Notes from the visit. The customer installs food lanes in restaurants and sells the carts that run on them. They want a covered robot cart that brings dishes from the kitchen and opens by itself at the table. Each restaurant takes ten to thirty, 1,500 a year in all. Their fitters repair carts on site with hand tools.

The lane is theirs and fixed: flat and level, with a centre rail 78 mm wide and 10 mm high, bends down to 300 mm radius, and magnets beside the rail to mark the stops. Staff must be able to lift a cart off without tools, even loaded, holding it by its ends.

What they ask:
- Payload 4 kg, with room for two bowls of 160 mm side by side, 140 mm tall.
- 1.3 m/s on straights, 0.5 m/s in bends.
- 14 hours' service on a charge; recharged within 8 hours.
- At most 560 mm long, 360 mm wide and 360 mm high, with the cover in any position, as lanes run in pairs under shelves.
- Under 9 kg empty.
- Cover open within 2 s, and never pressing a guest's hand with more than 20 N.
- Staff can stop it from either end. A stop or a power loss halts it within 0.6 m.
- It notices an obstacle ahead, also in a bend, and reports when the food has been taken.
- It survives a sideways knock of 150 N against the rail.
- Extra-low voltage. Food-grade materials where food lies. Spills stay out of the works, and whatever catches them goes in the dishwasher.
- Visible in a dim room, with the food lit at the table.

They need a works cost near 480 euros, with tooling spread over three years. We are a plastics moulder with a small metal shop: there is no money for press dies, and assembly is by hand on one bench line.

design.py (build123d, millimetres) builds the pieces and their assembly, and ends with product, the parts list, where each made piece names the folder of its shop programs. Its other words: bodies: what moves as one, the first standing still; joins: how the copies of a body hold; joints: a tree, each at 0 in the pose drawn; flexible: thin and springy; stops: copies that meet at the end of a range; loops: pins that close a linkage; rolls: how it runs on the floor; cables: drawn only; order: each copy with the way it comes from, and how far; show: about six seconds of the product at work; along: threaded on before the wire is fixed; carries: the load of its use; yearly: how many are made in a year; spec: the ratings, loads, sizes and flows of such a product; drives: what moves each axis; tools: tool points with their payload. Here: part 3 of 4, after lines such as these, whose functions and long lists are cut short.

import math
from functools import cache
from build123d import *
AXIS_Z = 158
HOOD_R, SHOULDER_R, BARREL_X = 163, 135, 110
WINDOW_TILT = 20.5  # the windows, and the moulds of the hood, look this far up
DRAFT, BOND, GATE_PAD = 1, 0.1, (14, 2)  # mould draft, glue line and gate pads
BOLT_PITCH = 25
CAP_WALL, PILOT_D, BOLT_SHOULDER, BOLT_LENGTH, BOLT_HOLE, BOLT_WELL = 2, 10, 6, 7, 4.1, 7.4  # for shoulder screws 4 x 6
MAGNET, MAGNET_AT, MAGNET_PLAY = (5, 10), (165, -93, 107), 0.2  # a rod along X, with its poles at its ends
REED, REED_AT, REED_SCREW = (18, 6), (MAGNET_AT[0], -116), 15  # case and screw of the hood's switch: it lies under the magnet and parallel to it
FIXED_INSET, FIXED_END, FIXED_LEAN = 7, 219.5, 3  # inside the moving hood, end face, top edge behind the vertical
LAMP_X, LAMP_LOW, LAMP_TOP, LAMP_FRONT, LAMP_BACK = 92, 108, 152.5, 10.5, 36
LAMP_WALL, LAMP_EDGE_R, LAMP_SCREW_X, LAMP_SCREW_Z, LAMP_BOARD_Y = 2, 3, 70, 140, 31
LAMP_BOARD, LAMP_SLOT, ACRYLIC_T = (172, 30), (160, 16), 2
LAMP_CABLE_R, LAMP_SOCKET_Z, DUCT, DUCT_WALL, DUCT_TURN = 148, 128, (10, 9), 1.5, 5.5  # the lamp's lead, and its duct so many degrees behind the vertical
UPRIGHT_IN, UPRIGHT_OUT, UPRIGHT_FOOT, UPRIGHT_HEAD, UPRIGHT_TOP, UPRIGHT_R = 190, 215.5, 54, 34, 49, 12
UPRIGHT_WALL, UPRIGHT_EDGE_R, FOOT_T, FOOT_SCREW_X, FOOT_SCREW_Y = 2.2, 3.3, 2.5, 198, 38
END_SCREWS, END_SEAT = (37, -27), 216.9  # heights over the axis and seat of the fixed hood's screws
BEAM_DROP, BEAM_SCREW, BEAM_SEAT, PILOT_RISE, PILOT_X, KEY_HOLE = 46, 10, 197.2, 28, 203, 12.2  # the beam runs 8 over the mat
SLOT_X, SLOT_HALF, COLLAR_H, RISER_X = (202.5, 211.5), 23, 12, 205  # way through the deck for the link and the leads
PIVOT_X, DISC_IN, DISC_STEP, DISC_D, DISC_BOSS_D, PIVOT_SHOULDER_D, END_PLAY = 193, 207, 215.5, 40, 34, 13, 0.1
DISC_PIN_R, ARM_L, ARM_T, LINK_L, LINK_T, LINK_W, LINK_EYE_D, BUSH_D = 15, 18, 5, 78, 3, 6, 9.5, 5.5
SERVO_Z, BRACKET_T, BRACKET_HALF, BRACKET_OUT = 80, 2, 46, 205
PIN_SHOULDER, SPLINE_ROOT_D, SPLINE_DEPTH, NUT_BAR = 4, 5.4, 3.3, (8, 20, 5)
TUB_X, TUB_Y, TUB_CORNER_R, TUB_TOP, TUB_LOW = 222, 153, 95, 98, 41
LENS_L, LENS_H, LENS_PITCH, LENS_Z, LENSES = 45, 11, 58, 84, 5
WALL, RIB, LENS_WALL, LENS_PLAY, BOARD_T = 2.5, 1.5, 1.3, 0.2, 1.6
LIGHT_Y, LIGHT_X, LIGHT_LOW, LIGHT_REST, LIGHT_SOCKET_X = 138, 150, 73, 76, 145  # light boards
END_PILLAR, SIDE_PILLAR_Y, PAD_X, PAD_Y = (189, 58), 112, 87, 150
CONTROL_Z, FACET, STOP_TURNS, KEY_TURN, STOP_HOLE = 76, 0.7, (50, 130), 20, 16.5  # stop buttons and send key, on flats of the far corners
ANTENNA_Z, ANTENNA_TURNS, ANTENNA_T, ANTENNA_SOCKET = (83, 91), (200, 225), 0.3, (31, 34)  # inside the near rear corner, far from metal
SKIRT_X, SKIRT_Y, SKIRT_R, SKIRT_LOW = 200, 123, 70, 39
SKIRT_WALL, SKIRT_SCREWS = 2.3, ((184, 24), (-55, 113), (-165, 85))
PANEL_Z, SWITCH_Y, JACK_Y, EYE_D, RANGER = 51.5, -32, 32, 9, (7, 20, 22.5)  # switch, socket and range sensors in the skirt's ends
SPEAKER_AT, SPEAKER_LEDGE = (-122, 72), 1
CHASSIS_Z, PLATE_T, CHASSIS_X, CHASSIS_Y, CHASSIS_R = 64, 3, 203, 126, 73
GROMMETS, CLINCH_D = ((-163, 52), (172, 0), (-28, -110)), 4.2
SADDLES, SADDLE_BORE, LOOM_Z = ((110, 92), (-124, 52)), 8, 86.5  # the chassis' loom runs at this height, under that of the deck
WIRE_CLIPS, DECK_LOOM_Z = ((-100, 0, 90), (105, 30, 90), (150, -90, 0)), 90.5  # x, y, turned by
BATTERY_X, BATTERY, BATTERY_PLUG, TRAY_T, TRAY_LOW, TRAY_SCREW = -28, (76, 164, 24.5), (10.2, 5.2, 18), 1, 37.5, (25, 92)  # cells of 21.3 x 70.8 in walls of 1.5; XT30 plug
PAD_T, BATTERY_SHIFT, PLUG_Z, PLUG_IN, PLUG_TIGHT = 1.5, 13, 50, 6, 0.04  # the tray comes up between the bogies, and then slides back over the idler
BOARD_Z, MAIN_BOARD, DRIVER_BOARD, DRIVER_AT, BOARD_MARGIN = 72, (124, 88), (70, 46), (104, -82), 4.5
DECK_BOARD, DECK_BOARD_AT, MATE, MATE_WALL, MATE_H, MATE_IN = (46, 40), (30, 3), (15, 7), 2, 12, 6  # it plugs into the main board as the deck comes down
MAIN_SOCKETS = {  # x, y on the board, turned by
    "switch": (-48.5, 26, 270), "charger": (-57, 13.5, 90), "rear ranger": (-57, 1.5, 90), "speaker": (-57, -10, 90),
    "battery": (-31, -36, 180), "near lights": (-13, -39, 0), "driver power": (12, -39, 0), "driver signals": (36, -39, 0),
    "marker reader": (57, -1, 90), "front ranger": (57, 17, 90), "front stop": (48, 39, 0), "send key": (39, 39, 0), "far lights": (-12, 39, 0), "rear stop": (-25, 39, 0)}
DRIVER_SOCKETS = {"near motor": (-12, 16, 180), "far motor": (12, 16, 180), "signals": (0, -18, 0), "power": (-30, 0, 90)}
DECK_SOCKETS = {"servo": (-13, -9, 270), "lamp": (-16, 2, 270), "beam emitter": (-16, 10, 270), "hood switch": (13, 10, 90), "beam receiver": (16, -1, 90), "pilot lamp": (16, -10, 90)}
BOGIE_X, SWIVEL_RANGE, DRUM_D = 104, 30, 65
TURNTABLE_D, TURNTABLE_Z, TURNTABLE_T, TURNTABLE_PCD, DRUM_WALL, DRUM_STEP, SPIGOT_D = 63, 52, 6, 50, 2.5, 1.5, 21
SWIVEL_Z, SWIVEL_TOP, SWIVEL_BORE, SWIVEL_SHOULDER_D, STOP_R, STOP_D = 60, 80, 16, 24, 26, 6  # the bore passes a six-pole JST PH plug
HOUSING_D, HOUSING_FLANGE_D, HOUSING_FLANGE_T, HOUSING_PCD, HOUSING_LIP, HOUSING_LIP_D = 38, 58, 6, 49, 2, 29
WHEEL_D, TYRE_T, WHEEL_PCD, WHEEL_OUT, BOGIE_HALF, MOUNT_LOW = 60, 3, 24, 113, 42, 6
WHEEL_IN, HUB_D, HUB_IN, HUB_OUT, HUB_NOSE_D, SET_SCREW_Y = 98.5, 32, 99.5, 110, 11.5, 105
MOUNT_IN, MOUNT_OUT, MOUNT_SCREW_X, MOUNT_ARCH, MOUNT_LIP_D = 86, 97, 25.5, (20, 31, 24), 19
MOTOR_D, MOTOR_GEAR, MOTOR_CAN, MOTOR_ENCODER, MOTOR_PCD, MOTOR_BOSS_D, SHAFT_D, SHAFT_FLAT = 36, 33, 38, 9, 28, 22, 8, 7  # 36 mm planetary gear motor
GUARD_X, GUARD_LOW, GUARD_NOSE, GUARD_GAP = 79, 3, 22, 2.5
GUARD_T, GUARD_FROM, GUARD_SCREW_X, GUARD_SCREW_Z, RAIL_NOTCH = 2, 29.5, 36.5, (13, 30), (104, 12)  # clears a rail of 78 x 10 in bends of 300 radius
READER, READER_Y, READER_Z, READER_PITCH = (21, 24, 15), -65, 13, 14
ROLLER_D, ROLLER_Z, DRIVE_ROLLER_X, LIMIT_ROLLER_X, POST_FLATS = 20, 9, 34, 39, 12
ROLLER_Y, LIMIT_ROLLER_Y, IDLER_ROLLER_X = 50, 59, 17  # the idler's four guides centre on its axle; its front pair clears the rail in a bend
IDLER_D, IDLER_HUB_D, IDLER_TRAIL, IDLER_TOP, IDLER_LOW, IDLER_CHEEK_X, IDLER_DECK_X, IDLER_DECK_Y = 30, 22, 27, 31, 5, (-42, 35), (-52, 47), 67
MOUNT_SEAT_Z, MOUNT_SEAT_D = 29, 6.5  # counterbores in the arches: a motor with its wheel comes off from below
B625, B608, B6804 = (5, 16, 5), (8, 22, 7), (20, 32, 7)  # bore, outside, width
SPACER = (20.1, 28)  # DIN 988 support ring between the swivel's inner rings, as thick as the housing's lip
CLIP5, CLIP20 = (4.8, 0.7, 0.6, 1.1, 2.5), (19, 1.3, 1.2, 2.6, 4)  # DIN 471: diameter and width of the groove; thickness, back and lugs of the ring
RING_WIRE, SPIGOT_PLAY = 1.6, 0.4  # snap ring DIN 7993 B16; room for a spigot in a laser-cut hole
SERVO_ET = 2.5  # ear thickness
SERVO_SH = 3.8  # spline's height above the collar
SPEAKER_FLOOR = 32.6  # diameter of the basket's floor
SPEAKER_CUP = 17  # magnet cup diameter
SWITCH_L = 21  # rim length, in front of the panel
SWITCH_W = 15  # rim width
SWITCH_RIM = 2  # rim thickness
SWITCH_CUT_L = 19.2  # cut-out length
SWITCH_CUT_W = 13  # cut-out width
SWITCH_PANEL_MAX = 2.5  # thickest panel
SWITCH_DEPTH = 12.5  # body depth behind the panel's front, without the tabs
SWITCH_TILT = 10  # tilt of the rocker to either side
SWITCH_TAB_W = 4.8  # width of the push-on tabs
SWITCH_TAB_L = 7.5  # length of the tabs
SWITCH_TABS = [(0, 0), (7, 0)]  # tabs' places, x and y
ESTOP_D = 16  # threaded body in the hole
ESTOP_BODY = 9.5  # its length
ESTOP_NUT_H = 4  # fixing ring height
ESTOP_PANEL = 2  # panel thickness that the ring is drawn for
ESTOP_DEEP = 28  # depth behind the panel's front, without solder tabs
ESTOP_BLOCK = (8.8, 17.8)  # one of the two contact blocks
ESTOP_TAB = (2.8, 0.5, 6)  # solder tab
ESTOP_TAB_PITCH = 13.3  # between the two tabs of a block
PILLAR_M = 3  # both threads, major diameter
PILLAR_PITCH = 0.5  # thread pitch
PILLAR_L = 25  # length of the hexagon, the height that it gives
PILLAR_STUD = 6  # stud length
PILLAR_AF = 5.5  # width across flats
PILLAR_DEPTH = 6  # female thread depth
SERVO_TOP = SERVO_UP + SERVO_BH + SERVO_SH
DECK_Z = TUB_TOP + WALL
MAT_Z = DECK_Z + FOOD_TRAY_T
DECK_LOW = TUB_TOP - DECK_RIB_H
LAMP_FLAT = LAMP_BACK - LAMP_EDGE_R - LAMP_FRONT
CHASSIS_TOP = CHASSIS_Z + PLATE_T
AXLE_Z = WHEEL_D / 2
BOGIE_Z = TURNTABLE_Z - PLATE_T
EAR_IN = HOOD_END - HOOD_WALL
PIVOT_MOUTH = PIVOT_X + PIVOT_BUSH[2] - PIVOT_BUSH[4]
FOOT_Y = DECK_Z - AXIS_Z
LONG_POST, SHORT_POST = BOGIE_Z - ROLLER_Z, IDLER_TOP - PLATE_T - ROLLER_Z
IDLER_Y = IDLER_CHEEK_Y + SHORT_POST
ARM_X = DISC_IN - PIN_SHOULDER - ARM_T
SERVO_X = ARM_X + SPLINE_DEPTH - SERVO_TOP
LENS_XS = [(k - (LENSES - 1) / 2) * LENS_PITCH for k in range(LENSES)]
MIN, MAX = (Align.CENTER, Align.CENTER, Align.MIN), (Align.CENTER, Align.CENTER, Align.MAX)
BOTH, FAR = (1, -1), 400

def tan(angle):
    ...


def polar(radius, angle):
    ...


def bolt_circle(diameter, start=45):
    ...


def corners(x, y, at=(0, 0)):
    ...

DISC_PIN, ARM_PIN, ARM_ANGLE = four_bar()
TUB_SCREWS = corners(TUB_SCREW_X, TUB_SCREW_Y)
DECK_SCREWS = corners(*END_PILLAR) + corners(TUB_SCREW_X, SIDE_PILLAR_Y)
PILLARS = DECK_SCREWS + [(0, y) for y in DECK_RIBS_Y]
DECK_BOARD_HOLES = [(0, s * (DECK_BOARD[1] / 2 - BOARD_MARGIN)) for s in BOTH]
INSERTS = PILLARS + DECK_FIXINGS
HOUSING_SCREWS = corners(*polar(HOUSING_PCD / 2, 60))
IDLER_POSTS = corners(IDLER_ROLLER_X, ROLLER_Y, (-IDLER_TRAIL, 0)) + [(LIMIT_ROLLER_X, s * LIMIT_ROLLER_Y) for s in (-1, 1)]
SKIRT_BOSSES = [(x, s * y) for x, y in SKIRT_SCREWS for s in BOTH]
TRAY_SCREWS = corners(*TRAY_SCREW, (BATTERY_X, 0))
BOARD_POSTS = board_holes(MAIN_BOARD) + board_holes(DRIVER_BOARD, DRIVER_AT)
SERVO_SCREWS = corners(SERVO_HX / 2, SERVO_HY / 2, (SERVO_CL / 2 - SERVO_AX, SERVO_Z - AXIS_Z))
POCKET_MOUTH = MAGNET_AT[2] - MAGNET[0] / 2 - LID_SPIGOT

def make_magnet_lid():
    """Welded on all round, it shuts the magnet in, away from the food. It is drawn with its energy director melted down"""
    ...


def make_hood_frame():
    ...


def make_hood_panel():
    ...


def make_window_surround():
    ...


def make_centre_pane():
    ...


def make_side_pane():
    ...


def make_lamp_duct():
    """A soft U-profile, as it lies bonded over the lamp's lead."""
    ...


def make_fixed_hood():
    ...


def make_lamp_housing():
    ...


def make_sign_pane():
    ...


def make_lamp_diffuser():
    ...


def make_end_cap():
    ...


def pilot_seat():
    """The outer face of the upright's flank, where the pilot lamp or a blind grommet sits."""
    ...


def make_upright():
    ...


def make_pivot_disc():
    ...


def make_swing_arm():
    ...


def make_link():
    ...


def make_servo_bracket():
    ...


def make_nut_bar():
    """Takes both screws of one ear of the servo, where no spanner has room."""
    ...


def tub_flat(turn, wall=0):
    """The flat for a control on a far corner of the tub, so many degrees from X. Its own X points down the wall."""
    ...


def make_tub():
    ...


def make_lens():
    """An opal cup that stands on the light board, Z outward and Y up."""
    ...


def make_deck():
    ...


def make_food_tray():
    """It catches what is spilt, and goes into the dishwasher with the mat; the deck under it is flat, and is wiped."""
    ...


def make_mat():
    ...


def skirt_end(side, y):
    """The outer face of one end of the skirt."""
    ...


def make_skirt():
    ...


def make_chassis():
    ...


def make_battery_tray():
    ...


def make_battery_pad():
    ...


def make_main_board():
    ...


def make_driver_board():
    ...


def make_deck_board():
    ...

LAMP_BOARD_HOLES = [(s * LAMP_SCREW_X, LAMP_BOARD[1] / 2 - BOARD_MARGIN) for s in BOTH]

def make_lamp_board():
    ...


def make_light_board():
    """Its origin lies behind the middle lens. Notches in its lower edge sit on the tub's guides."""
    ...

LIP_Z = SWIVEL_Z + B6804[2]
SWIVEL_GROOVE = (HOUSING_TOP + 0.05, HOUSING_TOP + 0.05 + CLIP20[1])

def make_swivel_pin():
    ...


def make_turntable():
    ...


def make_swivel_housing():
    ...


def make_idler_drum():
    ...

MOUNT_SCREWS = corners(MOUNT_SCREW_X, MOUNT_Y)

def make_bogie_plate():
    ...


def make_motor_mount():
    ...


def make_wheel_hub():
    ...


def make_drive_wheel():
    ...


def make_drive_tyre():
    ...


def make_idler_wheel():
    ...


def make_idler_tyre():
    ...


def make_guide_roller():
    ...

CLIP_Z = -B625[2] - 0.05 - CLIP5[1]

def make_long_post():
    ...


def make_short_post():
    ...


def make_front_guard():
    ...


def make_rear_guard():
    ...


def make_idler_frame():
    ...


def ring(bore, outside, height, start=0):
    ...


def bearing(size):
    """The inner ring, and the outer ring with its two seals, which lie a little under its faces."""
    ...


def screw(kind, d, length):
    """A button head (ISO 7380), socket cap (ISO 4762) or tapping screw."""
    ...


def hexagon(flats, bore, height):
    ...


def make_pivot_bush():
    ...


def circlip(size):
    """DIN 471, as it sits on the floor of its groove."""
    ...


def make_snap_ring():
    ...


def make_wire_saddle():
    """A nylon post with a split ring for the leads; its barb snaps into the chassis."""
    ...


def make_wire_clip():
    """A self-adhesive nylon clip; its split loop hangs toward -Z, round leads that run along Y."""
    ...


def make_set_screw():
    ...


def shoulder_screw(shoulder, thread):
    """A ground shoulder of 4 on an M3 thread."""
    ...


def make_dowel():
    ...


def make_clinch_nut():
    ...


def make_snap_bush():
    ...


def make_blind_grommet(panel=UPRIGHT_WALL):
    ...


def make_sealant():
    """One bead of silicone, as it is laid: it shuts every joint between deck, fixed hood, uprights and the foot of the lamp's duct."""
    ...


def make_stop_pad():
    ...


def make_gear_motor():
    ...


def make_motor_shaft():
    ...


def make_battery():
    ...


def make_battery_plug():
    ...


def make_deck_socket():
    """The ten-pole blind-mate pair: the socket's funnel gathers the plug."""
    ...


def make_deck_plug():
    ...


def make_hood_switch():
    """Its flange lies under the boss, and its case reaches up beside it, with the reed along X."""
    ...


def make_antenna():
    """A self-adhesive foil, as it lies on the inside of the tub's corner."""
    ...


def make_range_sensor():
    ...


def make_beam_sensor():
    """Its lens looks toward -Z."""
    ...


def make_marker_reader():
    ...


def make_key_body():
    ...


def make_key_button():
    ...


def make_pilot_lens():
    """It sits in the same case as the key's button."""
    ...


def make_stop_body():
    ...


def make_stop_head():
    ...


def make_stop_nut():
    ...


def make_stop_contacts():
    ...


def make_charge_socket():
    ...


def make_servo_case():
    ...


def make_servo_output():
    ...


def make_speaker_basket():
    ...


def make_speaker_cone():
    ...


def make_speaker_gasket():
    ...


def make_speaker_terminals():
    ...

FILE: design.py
def make_switch_body():
    with BuildPart() as housing:
        Box(SWITCH_L, SWITCH_W, SWITCH_RIM, align=MIN)
        fillet(housing.edges().filter_by(Axis.Z), 1)
        chamfer(housing.faces().sort_by(Axis.Z)[-1].edges(), 0.5)
        Box(SWITCH_CUT_L - 0.3, SWITCH_CUT_W - 0.3, SWITCH_DEPTH, align=MAX)
        with BuildSketch(Plane.XZ):  # snap wedges at both ends, as they sit behind the wall
            end = SWITCH_CUT_L / 2 - 0.2
            Polygon((end, -SKIRT_WALL), (end + 0.3, -SKIRT_WALL), (end + 0.75, -SWITCH_PANEL_MAX - 0.4), (end, -SWITCH_DEPTH * 0.65), align=None)
            mirror(about=Plane.YZ)
        extrude(amount=SWITCH_CUT_W * 0.22, both=True)
        with Locations((0, 0, -2.5 - SWITCH_L / 10)):  # well for the rocker
            Box(SWITCH_CUT_L - 2.3, SWITCH_CUT_W - 1.7, SWITCH_L, align=MIN, mode=Mode.SUBTRACT)
        with Locations(Location((0, 0, SWITCH_RIM / 2), (90, 0, 0))):
            Cylinder(0.65, SWITCH_CUT_W - 0.8, mode=Mode.SUBTRACT)  # the rocker's pivots snap in here
        with Locations(*[(x, y, -SWITCH_DEPTH) for x, y in SWITCH_TABS]):
            Box(0.8, SWITCH_TAB_W, SWITCH_TAB_L, align=MAX)
        with Locations(*[Location((x, y, -SWITCH_DEPTH - SWITCH_TAB_L * 0.6), (0, 90, 0)) for x, y in SWITCH_TABS]):
            Cylinder(SWITCH_TAB_W / 7, 2, mode=Mode.SUBTRACT)
    return housing.part


def make_switch_rocker():
    r, top = SWITCH_CUT_L / 2 - 1.3, SWITCH_RIM / 2 + 0.3
    with BuildPart() as level:
        with BuildSketch(Plane.XZ):
            Circle(r)
            Polygon((0, top), (r, top + r * tan(SWITCH_TILT)), (r, -2), (-r, -2), (-r, top + r * tan(SWITCH_TILT)), align=None, mode=Mode.INTERSECT)
        extrude(amount=SWITCH_CUT_W / 2 - 1, both=True)
        Cylinder(0.6, SWITCH_CUT_W - 0.9, rotation=(90, 0, 0))
    with BuildPart() as rocker:
        with Locations(Location((0, 0, SWITCH_RIM / 2), (0, -SWITCH_TILT, 0))):
            add(level.part)
    return rocker.part


def make_pillar_standoff():
    up, down = (Align.CENTER, Align.CENTER, Align.MIN), (Align.CENTER, Align.CENTER, Align.MAX)
    with BuildPart() as standoff:
        Cylinder(0.59 * PILLAR_AF, PILLAR_L, align=up)
        chamfer(standoff.edges().filter_by(GeomType.CIRCLE), 0.08 * PILLAR_AF)  # turned ends, which cut the hexagon's corners
        with BuildSketch():
            RegularPolygon(PILLAR_AF / 2, 6, major_radius=False, rotation=30)
        extrude(amount=PILLAR_L, mode=Mode.INTERSECT)
        with Locations((0, 0, PILLAR_L)):
            Cylinder(PILLAR_M / 2, PILLAR_DEPTH, align=down, mode=Mode.SUBTRACT)  # female thread, at its major diameter
        Cylinder(PILLAR_M / 2 - 0.65 * PILLAR_PITCH, 1.5 * PILLAR_PITCH, align=down)  # undercut
        with Locations((0, 0, -1.5 * PILLAR_PITCH)):
            Cylinder(PILLAR_M / 2, PILLAR_STUD - 1.5 * PILLAR_PITCH, align=down)  # stud
        chamfer(standoff.edges().group_by(Axis.Z)[0], 0.6 * PILLAR_PITCH)
    return standoff.part


# ---- Places

UP, DOWN, AHEAD, BACK, NEAR, AWAY = (0, 0, 1), (0, 0, -1), (1, 0, 0), (-1, 0, 0), (0, -1, 0), (0, 1, 0)


def at(point, way=UP):
    """At that point, with Z along way."""
    return Plane(point, z_dir=way).location


HOOD = Location((0, 0, AXIS_Z), (90 - WINDOW_TILT, 0, 0))
FIXED = Location((0, 0, AXIS_Z), (-90, 0, 0))
DRIVEN, IDLE = ENDS = [Plane((0, 0, AXIS_Z), x_dir=(0, s, 0), z_dir=(s, 0, 0)).location for s in (-1, 1)]
DRIVE, IDLER = SWIVELS = [Pos(s * BOGIE_X, 0) for s in BOTH]
AXLES = [Plane((BOGIE_X, 0, AXLE_Z), x_dir=(-s, 0, 0), z_dir=(0, s, 0)).location for s in (-1, 1)]
SIDES = [Plane((0, s * LIGHT_Y, LENS_Z), x_dir=(-s, 0, 0), z_dir=(0, s, 0)).location for s in (-1, 1)]
GUARDS = [DRIVE, DRIVE * Rot(Z=180)]
DRIVE_ROLLERS = [Pos(x, y, ROLLER_Z) for x, y in corners(DRIVE_ROLLER_X, ROLLER_Y, (BOGIE_X, 0))]
IDLER_ROLLERS = [IDLER * Pos(x, y, ROLLER_Z) for x, y in IDLER_POSTS]
IDLERS = [Plane((-BOGIE_X - IDLER_TRAIL, s * IDLER_Y, IDLER_D / 2), x_dir=(1, 0, 0), z_dir=(0, -s, 0)).location for s in (-1, 1)]
ROLLERS = DRIVE_ROLLERS + IDLER_ROLLERS
POSTS, GUIDES = ROLLERS + IDLERS, len(ROLLERS)
SERVO = DRIVEN * Location((0, SERVO_Z - AXIS_Z, SERVO_X), (0, 0, 180))
CRANK = DRIVEN * Location((0, SERVO_Z - AXIS_Z, 0), (0, 0, ARM_ANGLE))
LINK_X = DISC_IN - (PIN_SHOULDER + LINK_T) / 2
LINK = DRIVEN * Plane((ARM_PIN.X, ARM_PIN.Y, LINK_X), x_dir=DISC_PIN - ARM_PIN, z_dir=UP).location
BLIND, PILOT = [end * pilot_seat().location for end in ENDS]
KEY, STOPS = tub_flat(KEY_TURN).location, [tub_flat(turn).location for turn in STOP_TURNS]
LAMP_DUCT = Location((0, 0, AXIS_Z), (90 - DUCT_TURN, 0, 0))
ANTENNA = Location((TUB_CORNER_R - TUB_X, TUB_CORNER_R - TUB_Y, 0), (0, 0, ANTENNA_TURNS[0]))
BATTERY_SOCKET = Location((BATTERY_X, PLUG_IN - BATTERY[1] / 2, PLUG_Z), (90, 0, 0))
DRIVER_CARD, DECK_CARD = Pos(*DRIVER_AT, BOARD_Z), Location((*DECK_BOARD_AT, DECK_LOW), (180, 0, 0))
SWITCH, JACK = skirt_end(-1, SWITCH_Y).location, skirt_end(-1, JACK_Y).location
BEAMS = [end * Location((0, -BEAM_DROP, UPRIGHT_IN + UPRIGHT_WALL), (0, 0, 90)) for end in ENDS]
LAMP_CARD = Location((0, LAMP_BOARD_Y, AXIS_Z + LAMP_SCREW_Z - LAMP_BOARD_HOLES[0][1]), (90, 0, 0))
RANGER_X, SKIRT_FLOOR = SKIRT_X - SKIRT_WALL - 0.1, SKIRT_LOW + SKIRT_WALL
FLIP = Rot(180, 0, 0)
SPEAKER = Location((*SPEAKER_AT, SKIRT_FLOOR + SPEAKER_LEDGE), (180, 0, -90))

if __name__ == "__main__":
    button, cap, tapping = (cache(lambda d, length, kind=kind: screw(kind, d, length)) for kind in ("button", "cap", "tapping"))
    (swivel_in, swivel_out), (axle_in, axle_out), (small_in, small_out) = map(bearing, (B6804, B608, B625))
    side_pane, end_cap, upright, disc, lens, light_board = make_side_pane(), make_end_cap(), make_upright(), make_pivot_disc(), make_lens(), make_light_board()
    housing, swivel_pin, mount, hub, wheel, drive_tyre = make_swivel_housing(), make_swivel_pin(), make_motor_mount(), make_wheel_hub(), make_drive_wheel(), make_drive_tyre()
    long_post, short_post, roller, idler_wheel, idler_tyre = make_long_post(), make_short_post(), make_guide_roller(), make_idler_wheel(), make_idler_tyre()
    motor, shaft, grub, dowel, clip, clinch, pillar = make_gear_motor(), make_motor_shaft(), make_set_screw(), make_dowel(), circlip(CLIP5), make_clinch_nut(), make_pillar_standoff()
    link_pin, pad, ranger, beam, snap_bush, cushion = shoulder_screw(PIN_SHOULDER, 4), make_stop_pad(), make_range_sensor(), make_beam_sensor(), make_snap_bush(), make_battery_pad()
    insert, board_post, bush, key_nut = ring(3, 4, 5, -5), ring(3, CLINCH_D, BOARD_Z - CHASSIS_Z), ring(4, BUSH_D, LINK_T), hexagon(14, 12, 3)
    foot_nut, nut_bar, swivel_clip, snap_ring, saddle = hexagon(7, 4, 3.2), make_nut_bar(), circlip(CLIP20), make_snap_ring(), make_wire_saddle()
    turntable, pivot_bush, hood_bolt, wire_clip, key_body = make_turntable(), make_pivot_bush(), shoulder_screw(BOLT_SHOULDER, BOLT_LENGTH), make_wire_clip(), make_key_body()
    stop_body, stop_head, stop_nut, stop_contacts, spacer = make_stop_body(), make_stop_head(), make_stop_nut(), make_stop_contacts(), ring(*SPACER, HOUSING_LIP)
    assembly = Compound(children=[
        Pos() * make_chassis(),  # Chassis-1
        Pos() * make_tub(),  # Tub-1
        Pos() * make_skirt(),  # Skirt-1
        Pos() * make_deck(),  # Deck-1
        Pos(Z=DECK_Z) * make_food_tray(),  # Food tray-1
        Pos(Z=MAT_Z) * make_mat(),  # Mat-1
        Pos() * make_sealant(),  # Sealant-1
        *[side * Pos(x, 0, BOARD_T) * lens for side in SIDES for x in LENS_XS],  # Lens
        *[side * light_board for side in SIDES],  # Light board
        *[Pos(x, y, CHASSIS_TOP) * clinch for x, y in TUB_SCREWS],  # Tub nut
        *[at((x, y, CHASSIS_Z - WALL), DOWN) * button(3, 8) for x, y in TUB_SCREWS],  # Tub screw
        *[at((x, y, CHASSIS_Z), DOWN) * button(3, 8) for x, y in DECK_SCREWS],  # Deck screw
        *[at((x, y, DECK_LOW), DOWN) * pillar for x, y in PILLARS],  # Deck pillar
        *[at((x, y, DECK_LOW), DOWN) * insert for x, y in INSERTS],  # Deck insert
        *[at((x, y, DECK_Z), DOWN) * pad for x, y in corners(PAD_X, PAD_Y)],  # Hood stop
        *[Pos(x, y, CHASSIS_TOP) * tapping(2.9, 9.5) for x, y in SKIRT_BOSSES],  # Skirt screw
        # Hood
        HOOD * make_hood_frame(),  # Hood frame-1
        HOOD * make_hood_panel(),  # Hood panel-1
        HOOD * make_window_surround(),  # Window surround-1
        HOOD * make_centre_pane(),  # Centre pane-1
        *[HOOD * Rot(Z=turn) * side_pane for turn in (0, 180)],  # Side pane
        *[end * end_cap for end in ENDS],  # End cap
        *[end * Pos(0, s * BOLT_PITCH / 2, EAR_IN) * hood_bolt for end in ENDS for s in BOTH],  # Hood bolt
        *[end * disc for end in ENDS],  # Pivot disc
        *[end * Pos(Z=PIVOT_MOUTH) * pivot_bush for end in ENDS],  # Pivot bush

        HOOD * Location(MAGNET_AT, (0, 90, 0)) * Pos(Z=-MAGNET[1] / 2) * Cylinder(MAGNET[0] / 2, MAGNET[1], align=MIN),  # Hood magnet-1
        HOOD * Pos(*MAGNET_AT[:2], POCKET_MOUTH) * make_magnet_lid(),  # Magnet lid-1
        *[end * upright for end in ENDS],  # Upright
        *[end * Plane((s * FOOT_SCREW_Y, FOOT_Y + FOOT_T + 0.2, FOOT_SCREW_X), x_dir=UP, z_dir=AWAY).location * foot_nut for end in ENDS for s in BOTH],  # Foot nut
        *[at((-FOOT_SCREW_X, -s * FOOT_SCREW_Y, TUB_TOP - BRACKET_T), DOWN) * button(4, 12) for s in BOTH],  # Bracket screw
        *[at((FOOT_SCREW_X, s * FOOT_SCREW_Y, TUB_TOP), DOWN) * button(4, 10) for s in BOTH],  # Foot screw
        FIXED * make_fixed_hood(),  # Fixed hood-1
        *[end * Pos(0, rise, END_SEAT + WALL + 0.2) * tapping(3.5, 13) for end in ENDS for rise in END_SCREWS],  # End screw
        FIXED * make_lamp_housing(),  # Lamp housing-1
        LAMP_CARD * make_lamp_board(),  # Lamp board-1
        *[LAMP_CARD * Pos(x, y, BOARD_T) * tapping(2.9, 13) for x, y in LAMP_BOARD_HOLES],  # Lamp screw
        Location((0, LAMP_FRONT, AXIS_Z + (LAMP_LOW + LAMP_TOP) / 2), (90, 0, 0)) * make_sign_pane(),  # Sign pane-1
        Location((0, LAMP_FRONT, AXIS_Z + LAMP_LOW), (DRAFT, 0, 0)) * Pos(0, LAMP_FLAT / 2, -ACRYLIC_T) * make_lamp_diffuser(),  # Lamp diffuser-1
        LAMP_DUCT * make_lamp_duct(),  # Lamp duct-1
        BLIND * make_blind_grommet(),  # Blind grommet-1
        # Hood drive
        DRIVEN * make_servo_bracket(),  # Servo bracket-1
        SERVO * make_servo_case(),  # Servo case-1
        CRANK * Pos(Z=SERVO_X) * make_servo_output(),  # Servo output-1
        *[DRIVEN * Pos(x, y, SERVO_X + SERVO_ET) * button(4, 10) for x, y in SERVO_SCREWS],  # Servo screw
        *[DRIVEN * Pos(x, SERVO_Z - AXIS_Z, SERVO_X - BRACKET_T) * FLIP * nut_bar for x, _ in SERVO_SCREWS[:2]],  # Nut bar
        CRANK * Pos(Z=ARM_X) * make_swing_arm(),  # Swing arm-1
        CRANK * Pos(Z=ARM_X + ARM_T) * button(3, 6),  # Arm screw-1
        LINK * make_link(),  # Link-1
        *[LINK * Pos(x, 0) * bush for x in (0, LINK_L)],  # Link bush
        CRANK * Pos(ARM_L, 0, ARM_X + ARM_T) * link_pin,  # Link pin-1
        DRIVEN * Pos(DISC_PIN.X, DISC_PIN.Y, DISC_IN) * FLIP * link_pin,  # Link pin-2
        # Electrics
        Pos(BATTERY_X, 0) * make_battery_tray(),  # Battery tray-1
        Pos(BATTERY_X, 0, TRAY_LOW + TRAY_T) * make_battery(),  # Battery-1
        BATTERY_SOCKET * make_battery_plug(),  # Battery plug-1
        *[Pos(BATTERY_X, s * (MAIN_BOARD[1] / 2 - BOARD_MARGIN), CHASSIS_Z) * FLIP * cushion for s in BOTH],  # Battery pad
        *[Pos(x, y, CHASSIS_TOP) * clinch for x, y in TRAY_SCREWS],  # Tray nut
        *[at((x, y, CHASSIS_Z - TRAY_T), DOWN) * button(3, 8) for x, y in TRAY_SCREWS],  # Tray screw
        Pos(Z=BOARD_Z) * make_main_board(),  # Main board-1
        DRIVER_CARD * make_driver_board(),  # Driver board-1
        DECK_CARD * make_deck_board(),  # Deck board-1
        Pos(*DECK_BOARD_AT, BOARD_Z + BOARD_T) * make_deck_socket(),  # Deck socket-1
        DECK_CARD * Pos(Z=BOARD_T) * make_deck_plug(),  # Deck plug-1
        *[DECK_CARD * Pos(x, y, BOARD_T) * button(3, 6) for x, y in DECK_BOARD_HOLES],  # Deck board screw
        Pos(*REED_AT, DECK_LOW) * make_hood_switch(),  # Hood switch-1
        at((*REED_AT, DECK_LOW - 2), DOWN) * button(3, 6),  # Switch screw-1
        *[Location((x, y, TUB_TOP), (0, 0, turn)) * wire_clip for x, y, turn in WIRE_CLIPS],  # Wire clip
        ANTENNA * make_antenna(),  # Antenna-1
        *[Pos(x, y, CHASSIS_Z) * board_post for x, y in BOARD_POSTS],  # Board post
        *[Pos(x, y, BOARD_Z + BOARD_T) * button(3, 6) for x, y in BOARD_POSTS],  # Board screw
        *[Pos(x, y, CHASSIS_TOP) * snap_bush for x, y in GROMMETS],  # Cable bush
        *[Location((x, y, CHASSIS_TOP), (0, 0, 90)) * saddle for x, y in SADDLES],  # Wire saddle
        *[Rot(Z=turn) * Pos(RANGER_X, 0, SKIRT_FLOOR) * ranger for turn in (0, 180)],  # Range sensor
        BEAMS[0] * beam,  # Beam emitter-1
        BEAMS[1] * beam,  # Beam receiver-1
        *[end * Pos(0, BEAM_SCREW - BEAM_DROP, BEAM_SEAT + 2) * tapping(2.2, 6.5) for end in ENDS],  # Beam screw
        SPEAKER * make_speaker_basket(),  # Speaker basket-1
        SPEAKER * make_speaker_cone(),  # Speaker cone-1
        SPEAKER * make_speaker_gasket(),  # Speaker gasket-1
        SPEAKER * make_speaker_terminals(),  # Speaker terminals-1
        KEY * key_body,  # Send key body-1
        KEY * make_key_button(),  # Send key button-1
        KEY * Pos(Z=-WALL - 3) * key_nut,  # Send key nut-1
        PILOT * key_body,  # Pilot lamp body-1
        PILOT * make_pilot_lens(),  # Pilot lamp lens-1
        PILOT * Pos(Z=-UPRIGHT_WALL - 3) * key_nut,  # Pilot lamp nut-1
        *[stop * stop_body for stop in STOPS],  # Stop button body
        *[stop * stop_head for stop in STOPS],  # Stop button head
        *[stop * Pos(Z=ESTOP_PANEL - WALL) * stop_nut for stop in STOPS],  # Stop button nut
        *[stop * stop_contacts for stop in STOPS],  # Stop button contacts
        SWITCH * make_switch_body(),  # Main switch body-1
        SWITCH * make_switch_rocker(),  # Main switch rocker-1
        JACK * make_charge_socket(),  # Charge socket-1
        JACK * Pos(Z=-SKIRT_WALL - 4) * hexagon(13, 8, 4),  # Socket nut-1
        # Swivels
        *[swivel * housing for swivel in SWIVELS],  # Swivel housing
        *[swivel * Pos(x, y, CHASSIS_Z) * FLIP * button(4, 10) for swivel in SWIVELS for x, y in HOUSING_SCREWS],  # Housing screw
        *[swivel * Pos(Z=SWIVEL_Z + k * (B6804[2] + HOUSING_LIP)) * swivel_in for swivel in SWIVELS for k in (1, 0)],  # Swivel bearing inner
        *[swivel * Pos(Z=SWIVEL_Z + k * (B6804[2] + HOUSING_LIP)) * swivel_out for swivel in SWIVELS for k in (1, 0)],  # Swivel bearing outer
        *[swivel * Pos(Z=LIP_Z) * spacer for swivel in SWIVELS],  # Swivel spacer
        *[swivel * swivel_pin for swivel in SWIVELS],  # Swivel pin
        *[swivel * Pos(STOP_R, 0, TURNTABLE_Z + 0.5) * dowel for swivel in SWIVELS],  # Stop dowel
        *[swivel * turntable for swivel in SWIVELS],  # Turntable
        *[swivel * Pos(Z=SWIVEL_GROOVE[0]) * swivel_clip for swivel in SWIVELS],  # Swivel clip
        # Drive bogie
        DRIVE * make_bogie_plate(),  # Bogie plate-1
        *[DRIVE * Pos(x, y, BOGIE_Z) * FLIP * button(4, 10) for x, y in bolt_circle(TURNTABLE_PCD)],  # Turntable screw
        *[axle * mount for axle in AXLES],  # Motor mount
        *[DRIVE * Pos(x, y, TURNTABLE_Z) * clinch for x, y in MOUNT_SCREWS],  # Mount nut
        *[DRIVE * Pos(x, y, MOUNT_SEAT_Z) * FLIP * cap(3, 25) for x, y in MOUNT_SCREWS],  # Mount screw
        *[axle * Pos(Z=MOUNT_IN) * motor for axle in AXLES],  # Gear motor
        *[axle * Pos(Z=MOUNT_IN) * shaft for axle in AXLES],  # Motor shaft
        *[axle * Pos(x, y, MOUNT_OUT) * button(3, 16) for axle in AXLES for x, y in bolt_circle(MOTOR_PCD)],  # Motor screw
        *[axle * Pos(Z=MOUNT_OUT - B608[2]) * axle_in for axle in AXLES],  # Axle bearing inner
        *[axle * Pos(Z=MOUNT_OUT - B608[2]) * axle_out for axle in AXLES],  # Axle bearing outer
        *[axle * hub for axle in AXLES],  # Wheel hub
        *[axle * at((*polar(SHAFT_FLAT - SHAFT_D / 2 + 10, 45), SET_SCREW_Y), (1, 1, 0)) * grub for axle in AXLES],  # Hub set screw
        *[axle * wheel for axle in AXLES],  # Drive wheel
        *[axle * drive_tyre for axle in AXLES],  # Drive tyre
        *[axle * Pos(x, y, WHEEL_OUT) * button(3, 10) for axle in AXLES for x, y in bolt_circle(WHEEL_PCD, 0)],  # Wheel screw
        GUARDS[0] * make_front_guard(),  # Front guard-1
        GUARDS[1] * make_rear_guard(),  # Rear guard-1
        *[at((BOGIE_X + e * GUARD_SCREW_X, s * (MOUNT_IN - GUARD_T), z), (0, -s, 0)) * clinch for e in BOTH for s in (-1, 1) for z in GUARD_SCREW_Z],  # Guard nut
        *[at((BOGIE_X + e * GUARD_SCREW_X, s * MOUNT_OUT, z), (0, s, 0)) * button(3, 16) for e in BOTH for s in (-1, 1) for z in GUARD_SCREW_Z],  # Guard screw
        DRIVE * Pos(GUARD_X - GUARD_T, READER_Y, READER_Z) * make_marker_reader(),  # Marker reader-1
        *[at((BOGIE_X + GUARD_X, READER_Y + s * READER_PITCH / 2, READER_Z), AHEAD) * button(3, 6) for s in BOTH],  # Reader screw
        # Idler bogie
        IDLER * make_idler_frame(),  # Idler frame-1
        IDLER * make_idler_drum(),  # Idler drum-1
        *[IDLER * Pos(x, y, IDLER_TOP - PLATE_T) * FLIP * cap(4, 30) for x, y in bolt_circle(TURNTABLE_PCD)],  # Drum screw
        *[place * idler_wheel for place in IDLERS],  # Idler wheel
        *[place * idler_tyre for place in IDLERS],  # Idler tyre
        *[place * Pos(Z=-B625[2] - RING_WIRE / 2) * snap_ring for place in IDLERS],  # Idler ring
        # Posts of the guide rollers; the idler wheels run on two more of the short ones
        *[place * long_post for place in POSTS[:4]],  # Long post
        *[place * short_post for place in POSTS[4:]],  # Short post
        *[place * Pos(Z=(LONG_POST if k < 4 else SHORT_POST) + PLATE_T) * button(5, 10) for k, place in enumerate(POSTS)],  # Post screw
        *[place * roller for place in ROLLERS],  # Guide roller
        *[place * Pos(Z=-B625[2]) * small_in for place in POSTS],  # Post bearing inner
        *[place * Pos(Z=-B625[2]) * small_out for place in POSTS],  # Post bearing outer
        *[place * Pos(Z=CLIP_Z + CLIP5[1] - CLIP5[2]) * clip for place in POSTS],  # Post clip
    ])


def named(piece, *numbers):
    return [f"{piece}-{k}" for k in numbers]


def first(piece, count, skip=0):
    return named(piece, *range(skip + 1, skip + count + 1))


def point(place, x=0, y=0, z=0):
    return list((place * Pos(x, y, z)).position)


def way(place, x=0, y=0, z=1):
    return list(Vector(point(place, x, y, z)) - place.position)


def made(name, material, finish, **more):
    return {name: {"folder": name.lower().replace(" ", "_"), "material": material, "finish": finish, **more}}


def thread(male, d, pitch, start, end):
    return {"male": male, "d": d, "pitch": pitch, "from": list(start), "to": list(end)}


def put(copies, toward=None, travel=30, **more):
    step = {"put": [copies] if isinstance(copies, str) else copies, **more}
    return step | ({"from": list(toward), "travel": travel} if toward else {})


def group(name, *steps):
    return {"group": name, "steps": list(steps)}


def rings(name, k):
    return [f"{name} bearing inner-{k}", f"{name} bearing outer-{k}"]


def lead(d, colour, *stops):
    """A lead through corner points, bent at 3.2 diameters; a body's name among them holds for the points after it."""
    body, path = "frame", []
    for stop in stops:
        if isinstance(stop, str):
            body = stop
        else:
            path.append((body, Vector(*stop)))
    ways = [(b - a).normalized() for (_, a), (_, b) in zip(path, path[1:])]
    through = [(*path[0], ways[0])]
    for (body, corner), before, after in zip(path[1:], ways, ways[1:]):
        reach = 3.2 * d * tan(before.get_angle(after) / 2)
        through += [(body, corner - before * reach, before), (body, corner + after * reach, after)]
    through.append((*path[-1], ways[-1]))
    kept = [now for last, now in zip([None] + through, through) if not last or (now[1] - last[1]).dot(now[2]) > 0.5]
    return {"d": d, "finish": f"{colour} plastic", "through": [[body, [round(v, 2) for v in p], [round(v, 3) for v in w]] for body, p, w in kept]}


def wires(d, colours, across, *stops, tips=()):
    """A flat lead of several wires. across: the way that they lie side by side at the plug; tips: the terminals that they fan out to."""
    points, side = [Vector(*p) for p in stops], Vector(*across)
    ways, shifts = [(b - a).normalized() for a, b in zip(points, points[1:])], [side]
    for before, after in zip(ways, ways[1:]):
        mitre = (before + after).normalized()
        shifts.append(side - before * (side.dot(mitre) / before.dot(mitre)))
        side = side - mitre * (2 * side.dot(mitre))
    paths = [[p + shift * (k - (len(colours) - 1) / 2) * (d + 0.05) for p, shift in zip(points, shifts + [side])] for k in range(len(colours))]
    for path, tip in zip(sorted(paths, key=lambda path: tips and (path[-1] - Vector(*tips[0])).length), tips):
        path[-1] = tip
    return [lead(d, colour, *path) for colour, path in zip(colours, paths)]


POLES, SIGNAL = ("red", "black"), ("red", "black", "white")
SOCKET_Z, SPEAKER_PADS = BOARD_Z + BOARD_T + 6, (SPEAKER_FLOOR + SPEAKER_CUP) / 4
THICK_Z, SIDE_ENTRY = LOOM_Z + 3, BOARD_T + 2.5  # thick leads need more room to bend; the height of a side-entry socket's mouth


def plug(name, sockets=MAIN_SOCKETS, origin=(0, 0), z=LOOM_Z):
    """Up out of a socket to the height at which the loom runs."""
    x, y = origin[0] + sockets[name][0], origin[1] + sockets[name][1]
    return (x, y, SOCKET_Z), (x, y, z)


def side_plug(name, out):
    """Straight out of a socket that lies on its side at the main board's edge."""
    contacts = Vector(*MAIN_SOCKETS[name][:2], BOARD_Z + SIDE_ENTRY)
    return tuple(contacts), tuple(contacts + Vector(*out) * 26)


def on_driver(name, z=LOOM_Z):
    return plug(name, DRIVER_SOCKETS, DRIVER_AT, z)


def off_deck_board(name, clip, aside):
    """Out of a socket at the deck board's end, and through one of the clips that lie along the car."""
    x, y, _ = DECK_SOCKETS[name]
    side, (cx, cy, _) = math.copysign(1, x), WIRE_CLIPS[clip]
    start = [point(DECK_CARD, side * reach, y, SIDE_ENTRY) for reach in (abs(x) + 4, DECK_BOARD[0] / 2 + 8)]
    return start if aside is None else start + [(cx + side * along, cy + aside, DECK_LOOM_Z) for along in (-15, 12)]


def to_rear(dx, dy, z):
    """Through the rear saddle, and down through the bush behind it."""
    x, y = SADDLES[1]
    (gx, gy), high = GROMMETS[0], LOOM_Z - dx
    return (x + 14, y + dy, high), (gx + dx, gy + dy, high), (gx + dx, gy + dy, z)


def motor_lead(name, side):
    """Down through the swivel pin, between the two motors, and in a slack loop to the plug on its encoder."""
    x, y, (sx, _, _) = BOGIE_X + side * 2.4, -0.5, DRIVER_SOCKETS[name]
    socket = MOUNT_IN - MOTOR_GEAR - MOTOR_CAN - MOTOR_ENCODER / 2
    start = [point(DRIVER_CARD, sx, DRIVER_BOARD[1] / 2 + out, SIDE_ENTRY) for out in (-1, 12)]
    loop = [(BOGIE_X + side * a, side * b, AXLE_Z) for a, b in ((26, 0), (44, -19), (68, -19), (68, socket), (MOTOR_D / 2 + 4, socket))]
    return lead(4.5, "black", *start, (x, -27, LOOM_Z), (x, y, LOOM_Z), "drive bogie", (x, y, AXLE_Z), *loop)


def reader_lead():
    y, z, x = 4.2, READER_Z + 5, BOGIE_X + GUARD_X - GUARD_T - READER[0]
    return lead(3, "grey", *plug("marker reader", z=THICK_Z), (BOGIE_X, y, THICK_Z), "drive bogie", (BOGIE_X, y, z), (x - 10, y, z), (x - 10, READER_Y, z), (x, READER_Y, z))


def into_upright(end, x):
    """Round the pillar and the servo at that end of the deck, and up through its slot."""
    low = SERVO_Z - AXIS_Z
    return [point(end, END_PILLAR[1] - 4 + x, DECK_LOOM_Z - AXIS_Z, 150), point(end, END_PILLAR[1] - 4 + x, low, RISER_X), point(end, x, low, RISER_X)]


def to_beam(k):
    """Over the slot's collar to the side of the beam's sensor."""
    end, over = ENDS[k], 5 - BEAM_DROP
    return [*into_upright(end, 12), point(end, 12, over, RISER_X), point(end, 12, over, BEAM_SEAT - 1), point(BEAMS[k], 2, -5, 4)]


def from_lamp():
    """From the lamp's socket along the duct, and behind the rim of the driven upright into it."""
    wall, rise = FIXED_END - WALL - 0.8, HOOD_R - SHOULDER_R
    radius = SHOULDER_R - FIXED_INSET - WALL - 3.5
    shoulder = [(-BARREL_X - out, rise + up) for up, out in (polar(radius, angle) for angle in (12, 24, 36, 48))]
    duct = [(7 - LAMP_X, LAMP_CABLE_R), (-BARREL_X, LAMP_CABLE_R), *shoulder, (-wall, rise + math.sqrt(radius**2 - (wall - BARREL_X) ** 2)), (-wall, UPRIGHT_TOP - 5.5)]
    socket = [(x - LAMP_X, LAMP_BOARD_Y - 5, AXIS_Z + LAMP_SOCKET_Z) for x in (12, 7)]
    return [*socket, *[point(LAMP_DUCT, x, r) for x, r in duct], point(DRIVEN, 17, UPRIGHT_TOP - 6, RISER_X)]


def stop_wires(name, place, side):
    x, (_, y), depth = ESTOP_BLOCK[0] / 2, SADDLES[0], ESTOP_DEEP + ESTOP_TAB[2] - 1
    return wires(1.1, ("yellow", "yellow"), AHEAD, *plug(name), (side * 75, y + 1.3, LOOM_Z), (side * 130, y + 1.3, LOOM_Z), point(place, x, 0, -depth - 14), point(place, x, 0, -depth),
                 tips=[point(place, x, s * ESTOP_TAB_PITCH / 2, -depth) for s in BOTH])


def key_tabs(place):
    return [point(place, s * 2.5, 0, -22) for s in BOTH]


def light_lead(name, side, sign):
    x, y = -sign * LIGHT_SOCKET_X, sign * (SIDE_PILLAR_Y + 10)
    return lead(2, "grey", *plug(name), (MAIN_SOCKETS[name][0] - sign * 20, y, LOOM_Z), (x, y, LENS_Z), point(side, LIGHT_SOCKET_X, 0, -6))


PAINT, PANEL_PAINT = "#6b645e paint", "#57524e paint"
SERVO_NAME = "serial-bus servo 40 x 20, 7.4 V, 3.2 N m, steel gears, torque limit, reports angle, current and heat"
SPEAKER_NAME = "small loudspeaker 40 x 5.5, 32 ohm, 0.5 W"
MOTOR_NAME = "planetary gear motor 36 mm, short can, 24 V, 14:1, 460 rpm, 0.22 N m, 0.6 A, Hall encoder"
KEY_NAME, SWITCH_NAME = "panel push button 12 mm, momentary, flush, 2 A", "rectangular rocker switch 21 x 15, cut-out 19.2 x 13, 1-pole, 10 A"
STOP_NAME, PILOT_NAME = "emergency stop button 16 mm, 30 mm head, twist release, 1 NC", "panel indicator lamp 12 mm, LED, 5 V DC, sealed, short body"
PANEL_NUT = {"bought": "panel nut M12 x 0.75, 14 across flats", "material": "nickel brass", "finish": "nickel", "grams": 1.1, "threads": [thread(False, 12, 0.75, (0, 0, 0), (0, 0, 3))]}
# The machine screws carry a nylon locking patch, which their catalogue names leave out
STANDARD = {
    "ISO7380 M3x6": ["Arm screw", "Board screw", "Deck board screw", "Reader screw", "Switch screw"], "ISO7380 M3x8": ["Deck screw", "Tray screw", "Tub screw"],
    "ISO7380 M3x16": ["Motor screw", "Guard screw"], "ISO7380 M4x10": ["Foot screw", "Housing screw", "Servo screw", "Turntable screw"], "ISO7380 M4x12": ["Bracket screw"],
    "ISO7380 M5x10": ["Post screw"], "ISO4762 M3x25": ["Mount screw"], "ISO4762 M4x30": ["Drum screw"], "ISO4026 M4x10": ["Hub set screw"],
    "TAPPING 2.2x6.5": ["Beam screw"], "TAPPING 2.9x9.5": ["Skirt screw"], "TAPPING 2.9x13": ["Lamp screw"], "TAPPING 3.5x13": ["End screw"],
    "ISO4032 M4": ["Foot nut"], "ISO4035 M8x1": ["Socket nut"], "ISO2338 6x14": ["Stop dowel"], "MAGNET 5x10": ["Hood magnet"],
    "INSERT M3x5": ["Deck insert"], "CLINCH M3": ["Tray nut", "Tub nut", "Guard nut", "Mount nut"], "STANDOFF M3x8": ["Board post"], "FOOT 6x2": ["Hood stop"], "JACK 5.5x2.1": ["Charge socket"],
    **{f"BEARING {size}": [f"{use} bearing inner", f"{use} bearing outer"] for size, use in ((6804, "Swivel"), (608, "Axle"), (625, "Post"))},
}
PULL = way(HOOD)


def post_steps(k):
    """Post k with its bearing, its roller or idler wheel, and its clip."""
    place, out, idler = POSTS[k - 1], way(POSTS[k - 1], z=-1), k - GUIDES
    runner = [put(f"Guide roller-{k}"), put(rings("Post", k), way(place), 12)]
    if idler > 0:
        runner = [put(f"Idler wheel-{idler}"), put(f"Idler tyre-{idler}", out, 15), put(rings("Post", k), out, 12), put(f"Idler ring-{idler}", out, 12)]
    return [group(f"runner {k}", *runner),
            group(f"post {k}", put(f"Long post-{k}" if k <= 4 else f"Short post-{k - 4}"), put(f"@runner {k}", out, 15), put(f"Post clip-{k}", out, 12)),
            put(f"@post {k}", out, 50), put(f"Post screw-{k}", way(place), 15)]


def motor_steps(k):
    axle, out = AXLES[k - 1], way(AXLES[k - 1])
    return [group(f"wheel {k}", put(f"Drive wheel-{k}"), put(f"Drive tyre-{k}", out)),
            group(f"motor {k}", put(f"Motor mount-{k}"), put(rings("Axle", k), out), put([f"Gear motor-{k}", f"Motor shaft-{k}"], way(axle, z=-1), 35),
                  put(first("Motor screw", 4, 4 * k - 4), out), put(f"Wheel hub-{k}", out), put(f"Hub set screw-{k}", way(axle, 1, 1, 0), 20),
                  put(f"@wheel {k}", out), put(first("Wheel screw", 4, 4 * k - 4), out)),
            put(f"@motor {k}", DOWN, 70), put(first("Mount screw", 2, 2 * k - 2), DOWN, 55)]


def upright_steps(k):
    end, out, driven = ENDS[k - 1], way(ENDS[k - 1]), k == 1
    link = [group("link", put("Link-1"), put(named("Link bush", 1, 2), out, 10)), put("@link", way(end, z=-1), 25), put("Link pin-2", way(end, z=-1), 25)]
    flank = [put("Blind grommet-1", way(BLIND), 12)] if driven else [put(["Pilot lamp body-1", "Pilot lamp lens-1"], way(PILOT), 30), put("Pilot lamp nut-1", path=[way(PILOT, z=-22), [40, 0, 0]])]
    return [group(f"disc {k}", put(f"Pivot disc-{k}"), *link * driven),
            group(f"upright {k}", put(f"Upright-{k}"), put(first("Foot nut", 2, 2 * k - 2), out), put(f"Pivot bush-{k}", out), *flank,
                  put("Beam emitter-1" if driven else "Beam receiver-1", out), put(f"Beam screw-{k}", out), put(f"@disc {k}", out)),
            put(f"@upright {k}", path=[way(end, z=-30), [0, -130, 0]]), put(first("End screw", 2, 2 * k - 2), out, 20)]


def swivel_steps(k):
    return [group(f"housing {k}", put(f"Swivel housing-{k}"), put(rings("Swivel", 2 * k), DOWN), put(f"Swivel spacer-{k}", UP, 15), put(rings("Swivel", 2 * k - 1), UP)),
            put(f"@housing {k}", UP), put(first("Housing screw", 4, 4 * k - 4), DOWN, 20)]


def turntable_steps(k):
    return [put(f"Turntable-{k}"), put(f"Swivel pin-{k}", UP, 15), put(f"Stop dowel-{k}", UP, 15)]


def stop_steps(k):
    place = STOPS[k - 1]
    inside = [way(place, z=-8), [0, 0, 40]]
    return [put(named("Stop button body", k) + named("Stop button head", k), way(place), 15), put(f"Stop button nut-{k}", path=inside), put(f"Stop button contacts-{k}", path=inside)]


def swivel_parts(k):
    return [f"{piece}-{k}" for piece in ("Swivel pin", "Turntable", "Stop dowel", "Swivel spacer", "Swivel clip")] + first("Swivel bearing inner", 2, 2 * k - 2)


def wheel_parts(k):
    return [f"{piece}-{k}" for piece in ("Motor shaft", "Axle bearing inner", "Wheel hub", "Hub set screw", "Drive wheel", "Drive tyre")] + first("Wheel screw", 4, 4 * k - 4)


def hinge(name, on, place, **more):
    return {"name": name, "type": "hinge", "on": on, "moves": name, "at": point(place), "axis": way(place), **more}


def button_slide(name, place, travel):
    return {"name": name, "type": "slide", "on": "frame", "moves": name, "at": point(place), "axis": way(place, z=-1), "range": [0, travel]}


RUNNERS = [f"roller {k}" for k in range(1, GUIDES + 1)] + ["near idler", "far idler"]
STOP_NAMES = ("front stop", "rear stop")

product = {
    "name": "Hooded food delivery shuttle",
    "yearly": 1500,
    "pieces": {
        **made("Hood frame", "ABS", PAINT), **made("Hood panel", "ABS", PANEL_PAINT), **made("Window surround", "ABS", "#26272a plastic"),
        **made("Centre pane", "acrylic", "#dc9a4e plastic"), **made("Side pane", "acrylic", "#dc9a4e plastic"), **made("End cap", "ABS", PAINT), **made("Magnet lid", "ABS", "#6b645e plastic"),
        **made("Fixed hood", "ABS", PAINT, inside="#d9904a plastic"), **made("Lamp housing", "ABS", "white plastic"),
        **made("Sign pane", "acrylic", "#1d1a19 plastic"), **made("Lamp diffuser", "acrylic", "white plastic"), **made("Upright", "PA6-GF30", "black plastic"),
        **made("Pivot disc", "aluminium 6061-T6", "grey anodised aluminium"), **made("Swing arm", "stainless steel 304", "stainless steel"), **made("Link", "stainless steel 304", "stainless steel"),
        **made("Servo bracket", "mild steel S235", "zinc steel"), **made("Nut bar", "mild steel S235", "zinc steel"),
        **made("Tub", "ABS", PAINT), **made("Lens", "PC", "#eaf6f8 plastic"), **made("Deck", "ABS", "#1e1d1c plastic"),
        **made("Food tray", "PP", "#1e1d1c plastic"), **made("Mat", "silicone", "#3a3632 rubber"), **made("Skirt", "ABS", "#3c3936 plastic"), **made("Chassis", "aluminium 5052-H32", "aluminium"),
        **made("Battery tray", "steel DC01", "zinc steel"), **made("Battery pad", "foam", "black foam"),
        **made("Main board", "FR4", "green plastic"), **made("Driver board", "FR4", "green plastic"), **made("Deck board", "FR4", "green plastic"),
        **made("Light board", "FR4", "white plastic"), **made("Lamp board", "FR4", "white plastic"),
        **made("Swivel pin", "free-cutting steel 11SMnPb30", "blackened steel"), **made("Turntable", "mild steel S235", "blackened steel"),
        **made("Swivel housing", "aluminium 6061-T6", "aluminium"), **made("Idler drum", "aluminium 6061-T6", "#4a4b4d anodised aluminium"),
        **made("Bogie plate", "mild steel S235", "black paint"), **made("Idler frame", "mild steel S235", "black paint"), **made("Motor mount", "aluminium 6061-T6", "#4a4b4d anodised aluminium"),
        **made("Wheel hub", "free-cutting steel 11SMnPb30", "blackened steel"), **made("Drive wheel", "aluminium 6061-T6", "#4a4b4d anodised aluminium"), **made("Drive tyre", "TPU", "#505154 rubber"),
        **made("Idler wheel", "aluminium 6061-T6", "aluminium"), **made("Idler tyre", "TPU", "#505154 rubber"), **made("Guide roller", "acetal (POM)", "#77787a plastic"),
        **made("Long post", "stainless steel 303", "stainless steel"), **made("Short post", "stainless steel 303", "stainless steel"),
        **made("Front guard", "steel DC01", "zinc steel"), **made("Rear guard", "steel DC01", "zinc steel"),
        **{piece: {"bought": size} for size, pieces in STANDARD.items() for piece in pieces},
        "Wheel screw": {"bought": "ISO7380 M3x10", "finish": "stainless steel"},
        "Servo case": {"bought": SERVO_NAME, "material": "pa6, glass-filled", "finish": "black plastic", "grams": 63.8},
        "Servo output": {"bought": SERVO_NAME, "material": "steel", "finish": "steel", "grams": 1.2, "threads": [thread(False, 3, 0.5, (0, 0, SERVO_TOP), (0, 0, SERVO_TOP - SERVO_SH - 1))]},
        "Gear motor": {"bought": MOTOR_NAME, "material": "steel and zinc", "finish": "grey zinc steel", "grams": 310, "threads": [thread(False, 3, 0.5, (x, y, 0), (x, y, -7)) for x, y in bolt_circle(MOTOR_PCD)]},
        "Motor shaft": {"bought": MOTOR_NAME, "material": "steel C45", "finish": "steel", "grams": 12},
        "Battery": {"bought": "lithium-ion battery pack 7S 21700, 25.2 V, 5 Ah, 126 Wh, with protection board and thermistor, flame-retardant case", "material": "PC-ABS V0", "finish": "#2a3d66 plastic", "grams": 620},
        "Battery plug": {"bought": "XT30 plug, 15 A, with its cover", "material": "PA6", "finish": "yellow plastic", "grams": 2},
        "Deck socket": {"bought": "floating blind-mate board socket, 2 x 5 poles, 3 A a pole, gathers 1.5 mm", "material": "PBT", "finish": "black plastic", "grams": 2.5},
        "Deck plug": {"bought": "blind-mate board plug, 2 x 5 poles, 3 A a pole", "material": "PBT", "finish": "black plastic", "grams": 1.5},
        "Antenna": {"bought": "self-adhesive foil antenna 2.4 GHz, 40 x 8, with coaxial lead and U.FL plug", "material": "polyimide and copper", "finish": "black plastic", "grams": 0.3, "flexible": True},
        "Hood switch": {"bought": "reed sensor, normally open, 10 to 15 AT, case 18 x 6, with one flange hole", "material": "PA6", "finish": "black plastic", "grams": 2},
        "Hood bolt": {"bought": "shoulder screw 4 x 6, M3, 12.9", "material": "alloy steel 12.9", "finish": "blackened steel", "grams": 1.7, "threads": [thread(True, 3, 0.5, (0, 0, 0), (0, 0, -BOLT_LENGTH))]},
        "Pivot bush": {"bought": "flanged plain bush 10 x 12 x 9, flange 18, plastic", "material": "filled pa6 with solid lubricant", "finish": "dark grey plastic", "grams": 0.66},
        "Link pin": {"bought": "shoulder screw 4 x 4, M3 x 4, 12.9", "material": "alloy steel 12.9", "finish": "blackened steel", "grams": 1.4, "threads": [thread(True, 3, 0.5, (0, 0, 0), (0, 0, -4))]},
        "Link bush": {"bought": "wrapped composite bush 4 x 5.5 x 3", "material": "bronze and PTFE on steel", "finish": "bronze", "grams": 0.3},
        "Swivel spacer": {"bought": "support ring DIN 988 S 20 x 28 x 2", "material": "spring steel", "finish": "steel", "grams": 4.7},
        "Swivel clip": {"bought": "shaft circlip DIN 471 20 x 1.2, groove 19 x 1.3", "material": "spring steel", "finish": "blackened spring steel", "grams": 1.3},
        "Post clip": {"bought": "shaft circlip DIN 471 5 x 0.6, groove 4.8 x 0.7", "material": "spring steel", "finish": "blackened spring steel", "grams": 0.09, "flexible": True},
        "Idler ring": {"bought": "round wire snap ring DIN 7993 B16, in a bore 16, wire 1.6", "material": "spring steel", "finish": "steel", "grams": 0.7, "flexible": True},
        "Wire saddle": {"bought": "nylon stand-off wire saddle, 8 mm ring, snaps into a 4.8 mm hole, 3 mm panel", "material": "PA6", "finish": "white plastic", "grams": 0.7},

        "Deck pillar": {"bought": "male-female hexagon standoff M3 x 25 + 6, 5.5 across flats, brass", "material": "brass", "finish": "brass", "grams": 5.57,
                        "threads": [thread(True, 3, 0.5, (0, 0, -0.75), (0, 0, -6)), thread(False, 3, 0.5, (0, 0, PILLAR_L), (0, 0, PILLAR_L - 6))]},
        "Cable bush": {"bought": "nylon snap bushing for a 16 mm hole, bore 12.7, 3 mm panel", "material": "PA6", "finish": "black plastic", "grams": 0.8},
        "Wire clip": {"bought": "self-adhesive nylon cable clip, 11 x 8 loop", "material": "PA6", "finish": "white plastic", "grams": 0.6},
        "Blind grommet": {"bought": "blind rubber grommet for a 12 mm hole, 2 mm panel", "material": "rubber", "finish": "black rubber", "grams": 1, "flexible": True},
        "Lamp duct": {"bought": "U-profile 10 x 9 x 1.5, soft food-grade PVC, cut to 190", "material": "soft PVC", "finish": "#d9904a plastic", "grams": 8},
        "Sealant": {"bought": "food-grade RTV silicone sealant, black, from the cartridge", "material": "silicone", "finish": "black rubber", "grams": 9},
        "Range sensor": {"bought": "time-of-flight range sensor 5 V, 4 m, 8 x 8 zones over 60 deg, cased, serial output", "material": "ABS", "finish": "black plastic", "grams": 4},
        "Beam emitter": {"bought": "infrared beam emitter 5 V 20 mA, cased", "material": "ABS", "finish": "black plastic", "grams": 2},
        "Beam receiver": {"bought": "infrared beam sensor 5 V, cased, open collector", "material": "ABS", "finish": "black plastic", "grams": 2},
        "Marker reader": {"bought": "Hall sensor for lane markers 5 V, cased, open collector", "material": "ABS", "finish": "#6a675e plastic", "grams": 12,
                          "threads": [thread(False, 3, 0.5, (0, s * READER_PITCH / 2, 0), (-6, s * READER_PITCH / 2, 0)) for s in BOTH]},
        "Speaker basket": {"bought": SPEAKER_NAME, "material": "zinc steel", "finish": "zinc steel", "grams": 10.3},
        "Speaker cone": {"bought": SPEAKER_NAME, "material": "paper or polyester film", "finish": "black", "grams": 0.32, "flexible": True},
        "Speaker gasket": {"bought": SPEAKER_NAME, "material": "grey board", "finish": "grey", "grams": 0.18},
        "Speaker terminals": {"bought": SPEAKER_NAME, "material": "epoxy board with solder pads", "finish": "green", "grams": 0.074},
        "Send key body": {"bought": KEY_NAME, "material": "stainless steel 304", "finish": "stainless steel", "grams": 5, "threads": [thread(True, 12, 0.75, (0, 0, 0), (0, 0, -12))]},
        "Send key button": {"bought": KEY_NAME, "material": "stainless steel 304", "finish": "stainless steel", "grams": 0.8},
        "Send key nut": PANEL_NUT, "Pilot lamp nut": PANEL_NUT,
        "Pilot lamp body": {"bought": PILOT_NAME, "material": "stainless steel 304", "finish": "stainless steel", "grams": 5, "threads": [thread(True, 12, 0.75, (0, 0, 0), (0, 0, -12))]},
        "Pilot lamp lens": {"bought": PILOT_NAME, "material": "pc", "finish": "white plastic", "grams": 0.4},
        "Stop button body": {"bought": STOP_NAME, "material": "pa6", "finish": "yellow plastic", "grams": 5, "threads": [thread(True, ESTOP_D, 1, (0, 0, -0.5), (0, 0, -ESTOP_BODY))]},
        "Stop button head": {"bought": STOP_NAME, "material": "pa6", "finish": "red plastic", "grams": 6},
        "Stop button nut": {"bought": STOP_NAME, "material": "pa6", "finish": "grey plastic", "grams": 1.5, "threads": [thread(False, ESTOP_D, 1, (0, 0, -ESTOP_PANEL), (0, 0, -ESTOP_PANEL - ESTOP_NUT_H))]},
        "Stop button contacts": {"bought": STOP_NAME, "material": "pa6", "finish": "grey plastic", "grams": 5},
        "Main switch body": {"bought": SWITCH_NAME, "material": "pa66", "finish": "black plastic", "grams": 3},
        "Main switch rocker": {"bought": SWITCH_NAME, "material": "pa66", "finish": "black plastic", "grams": 1},
    },
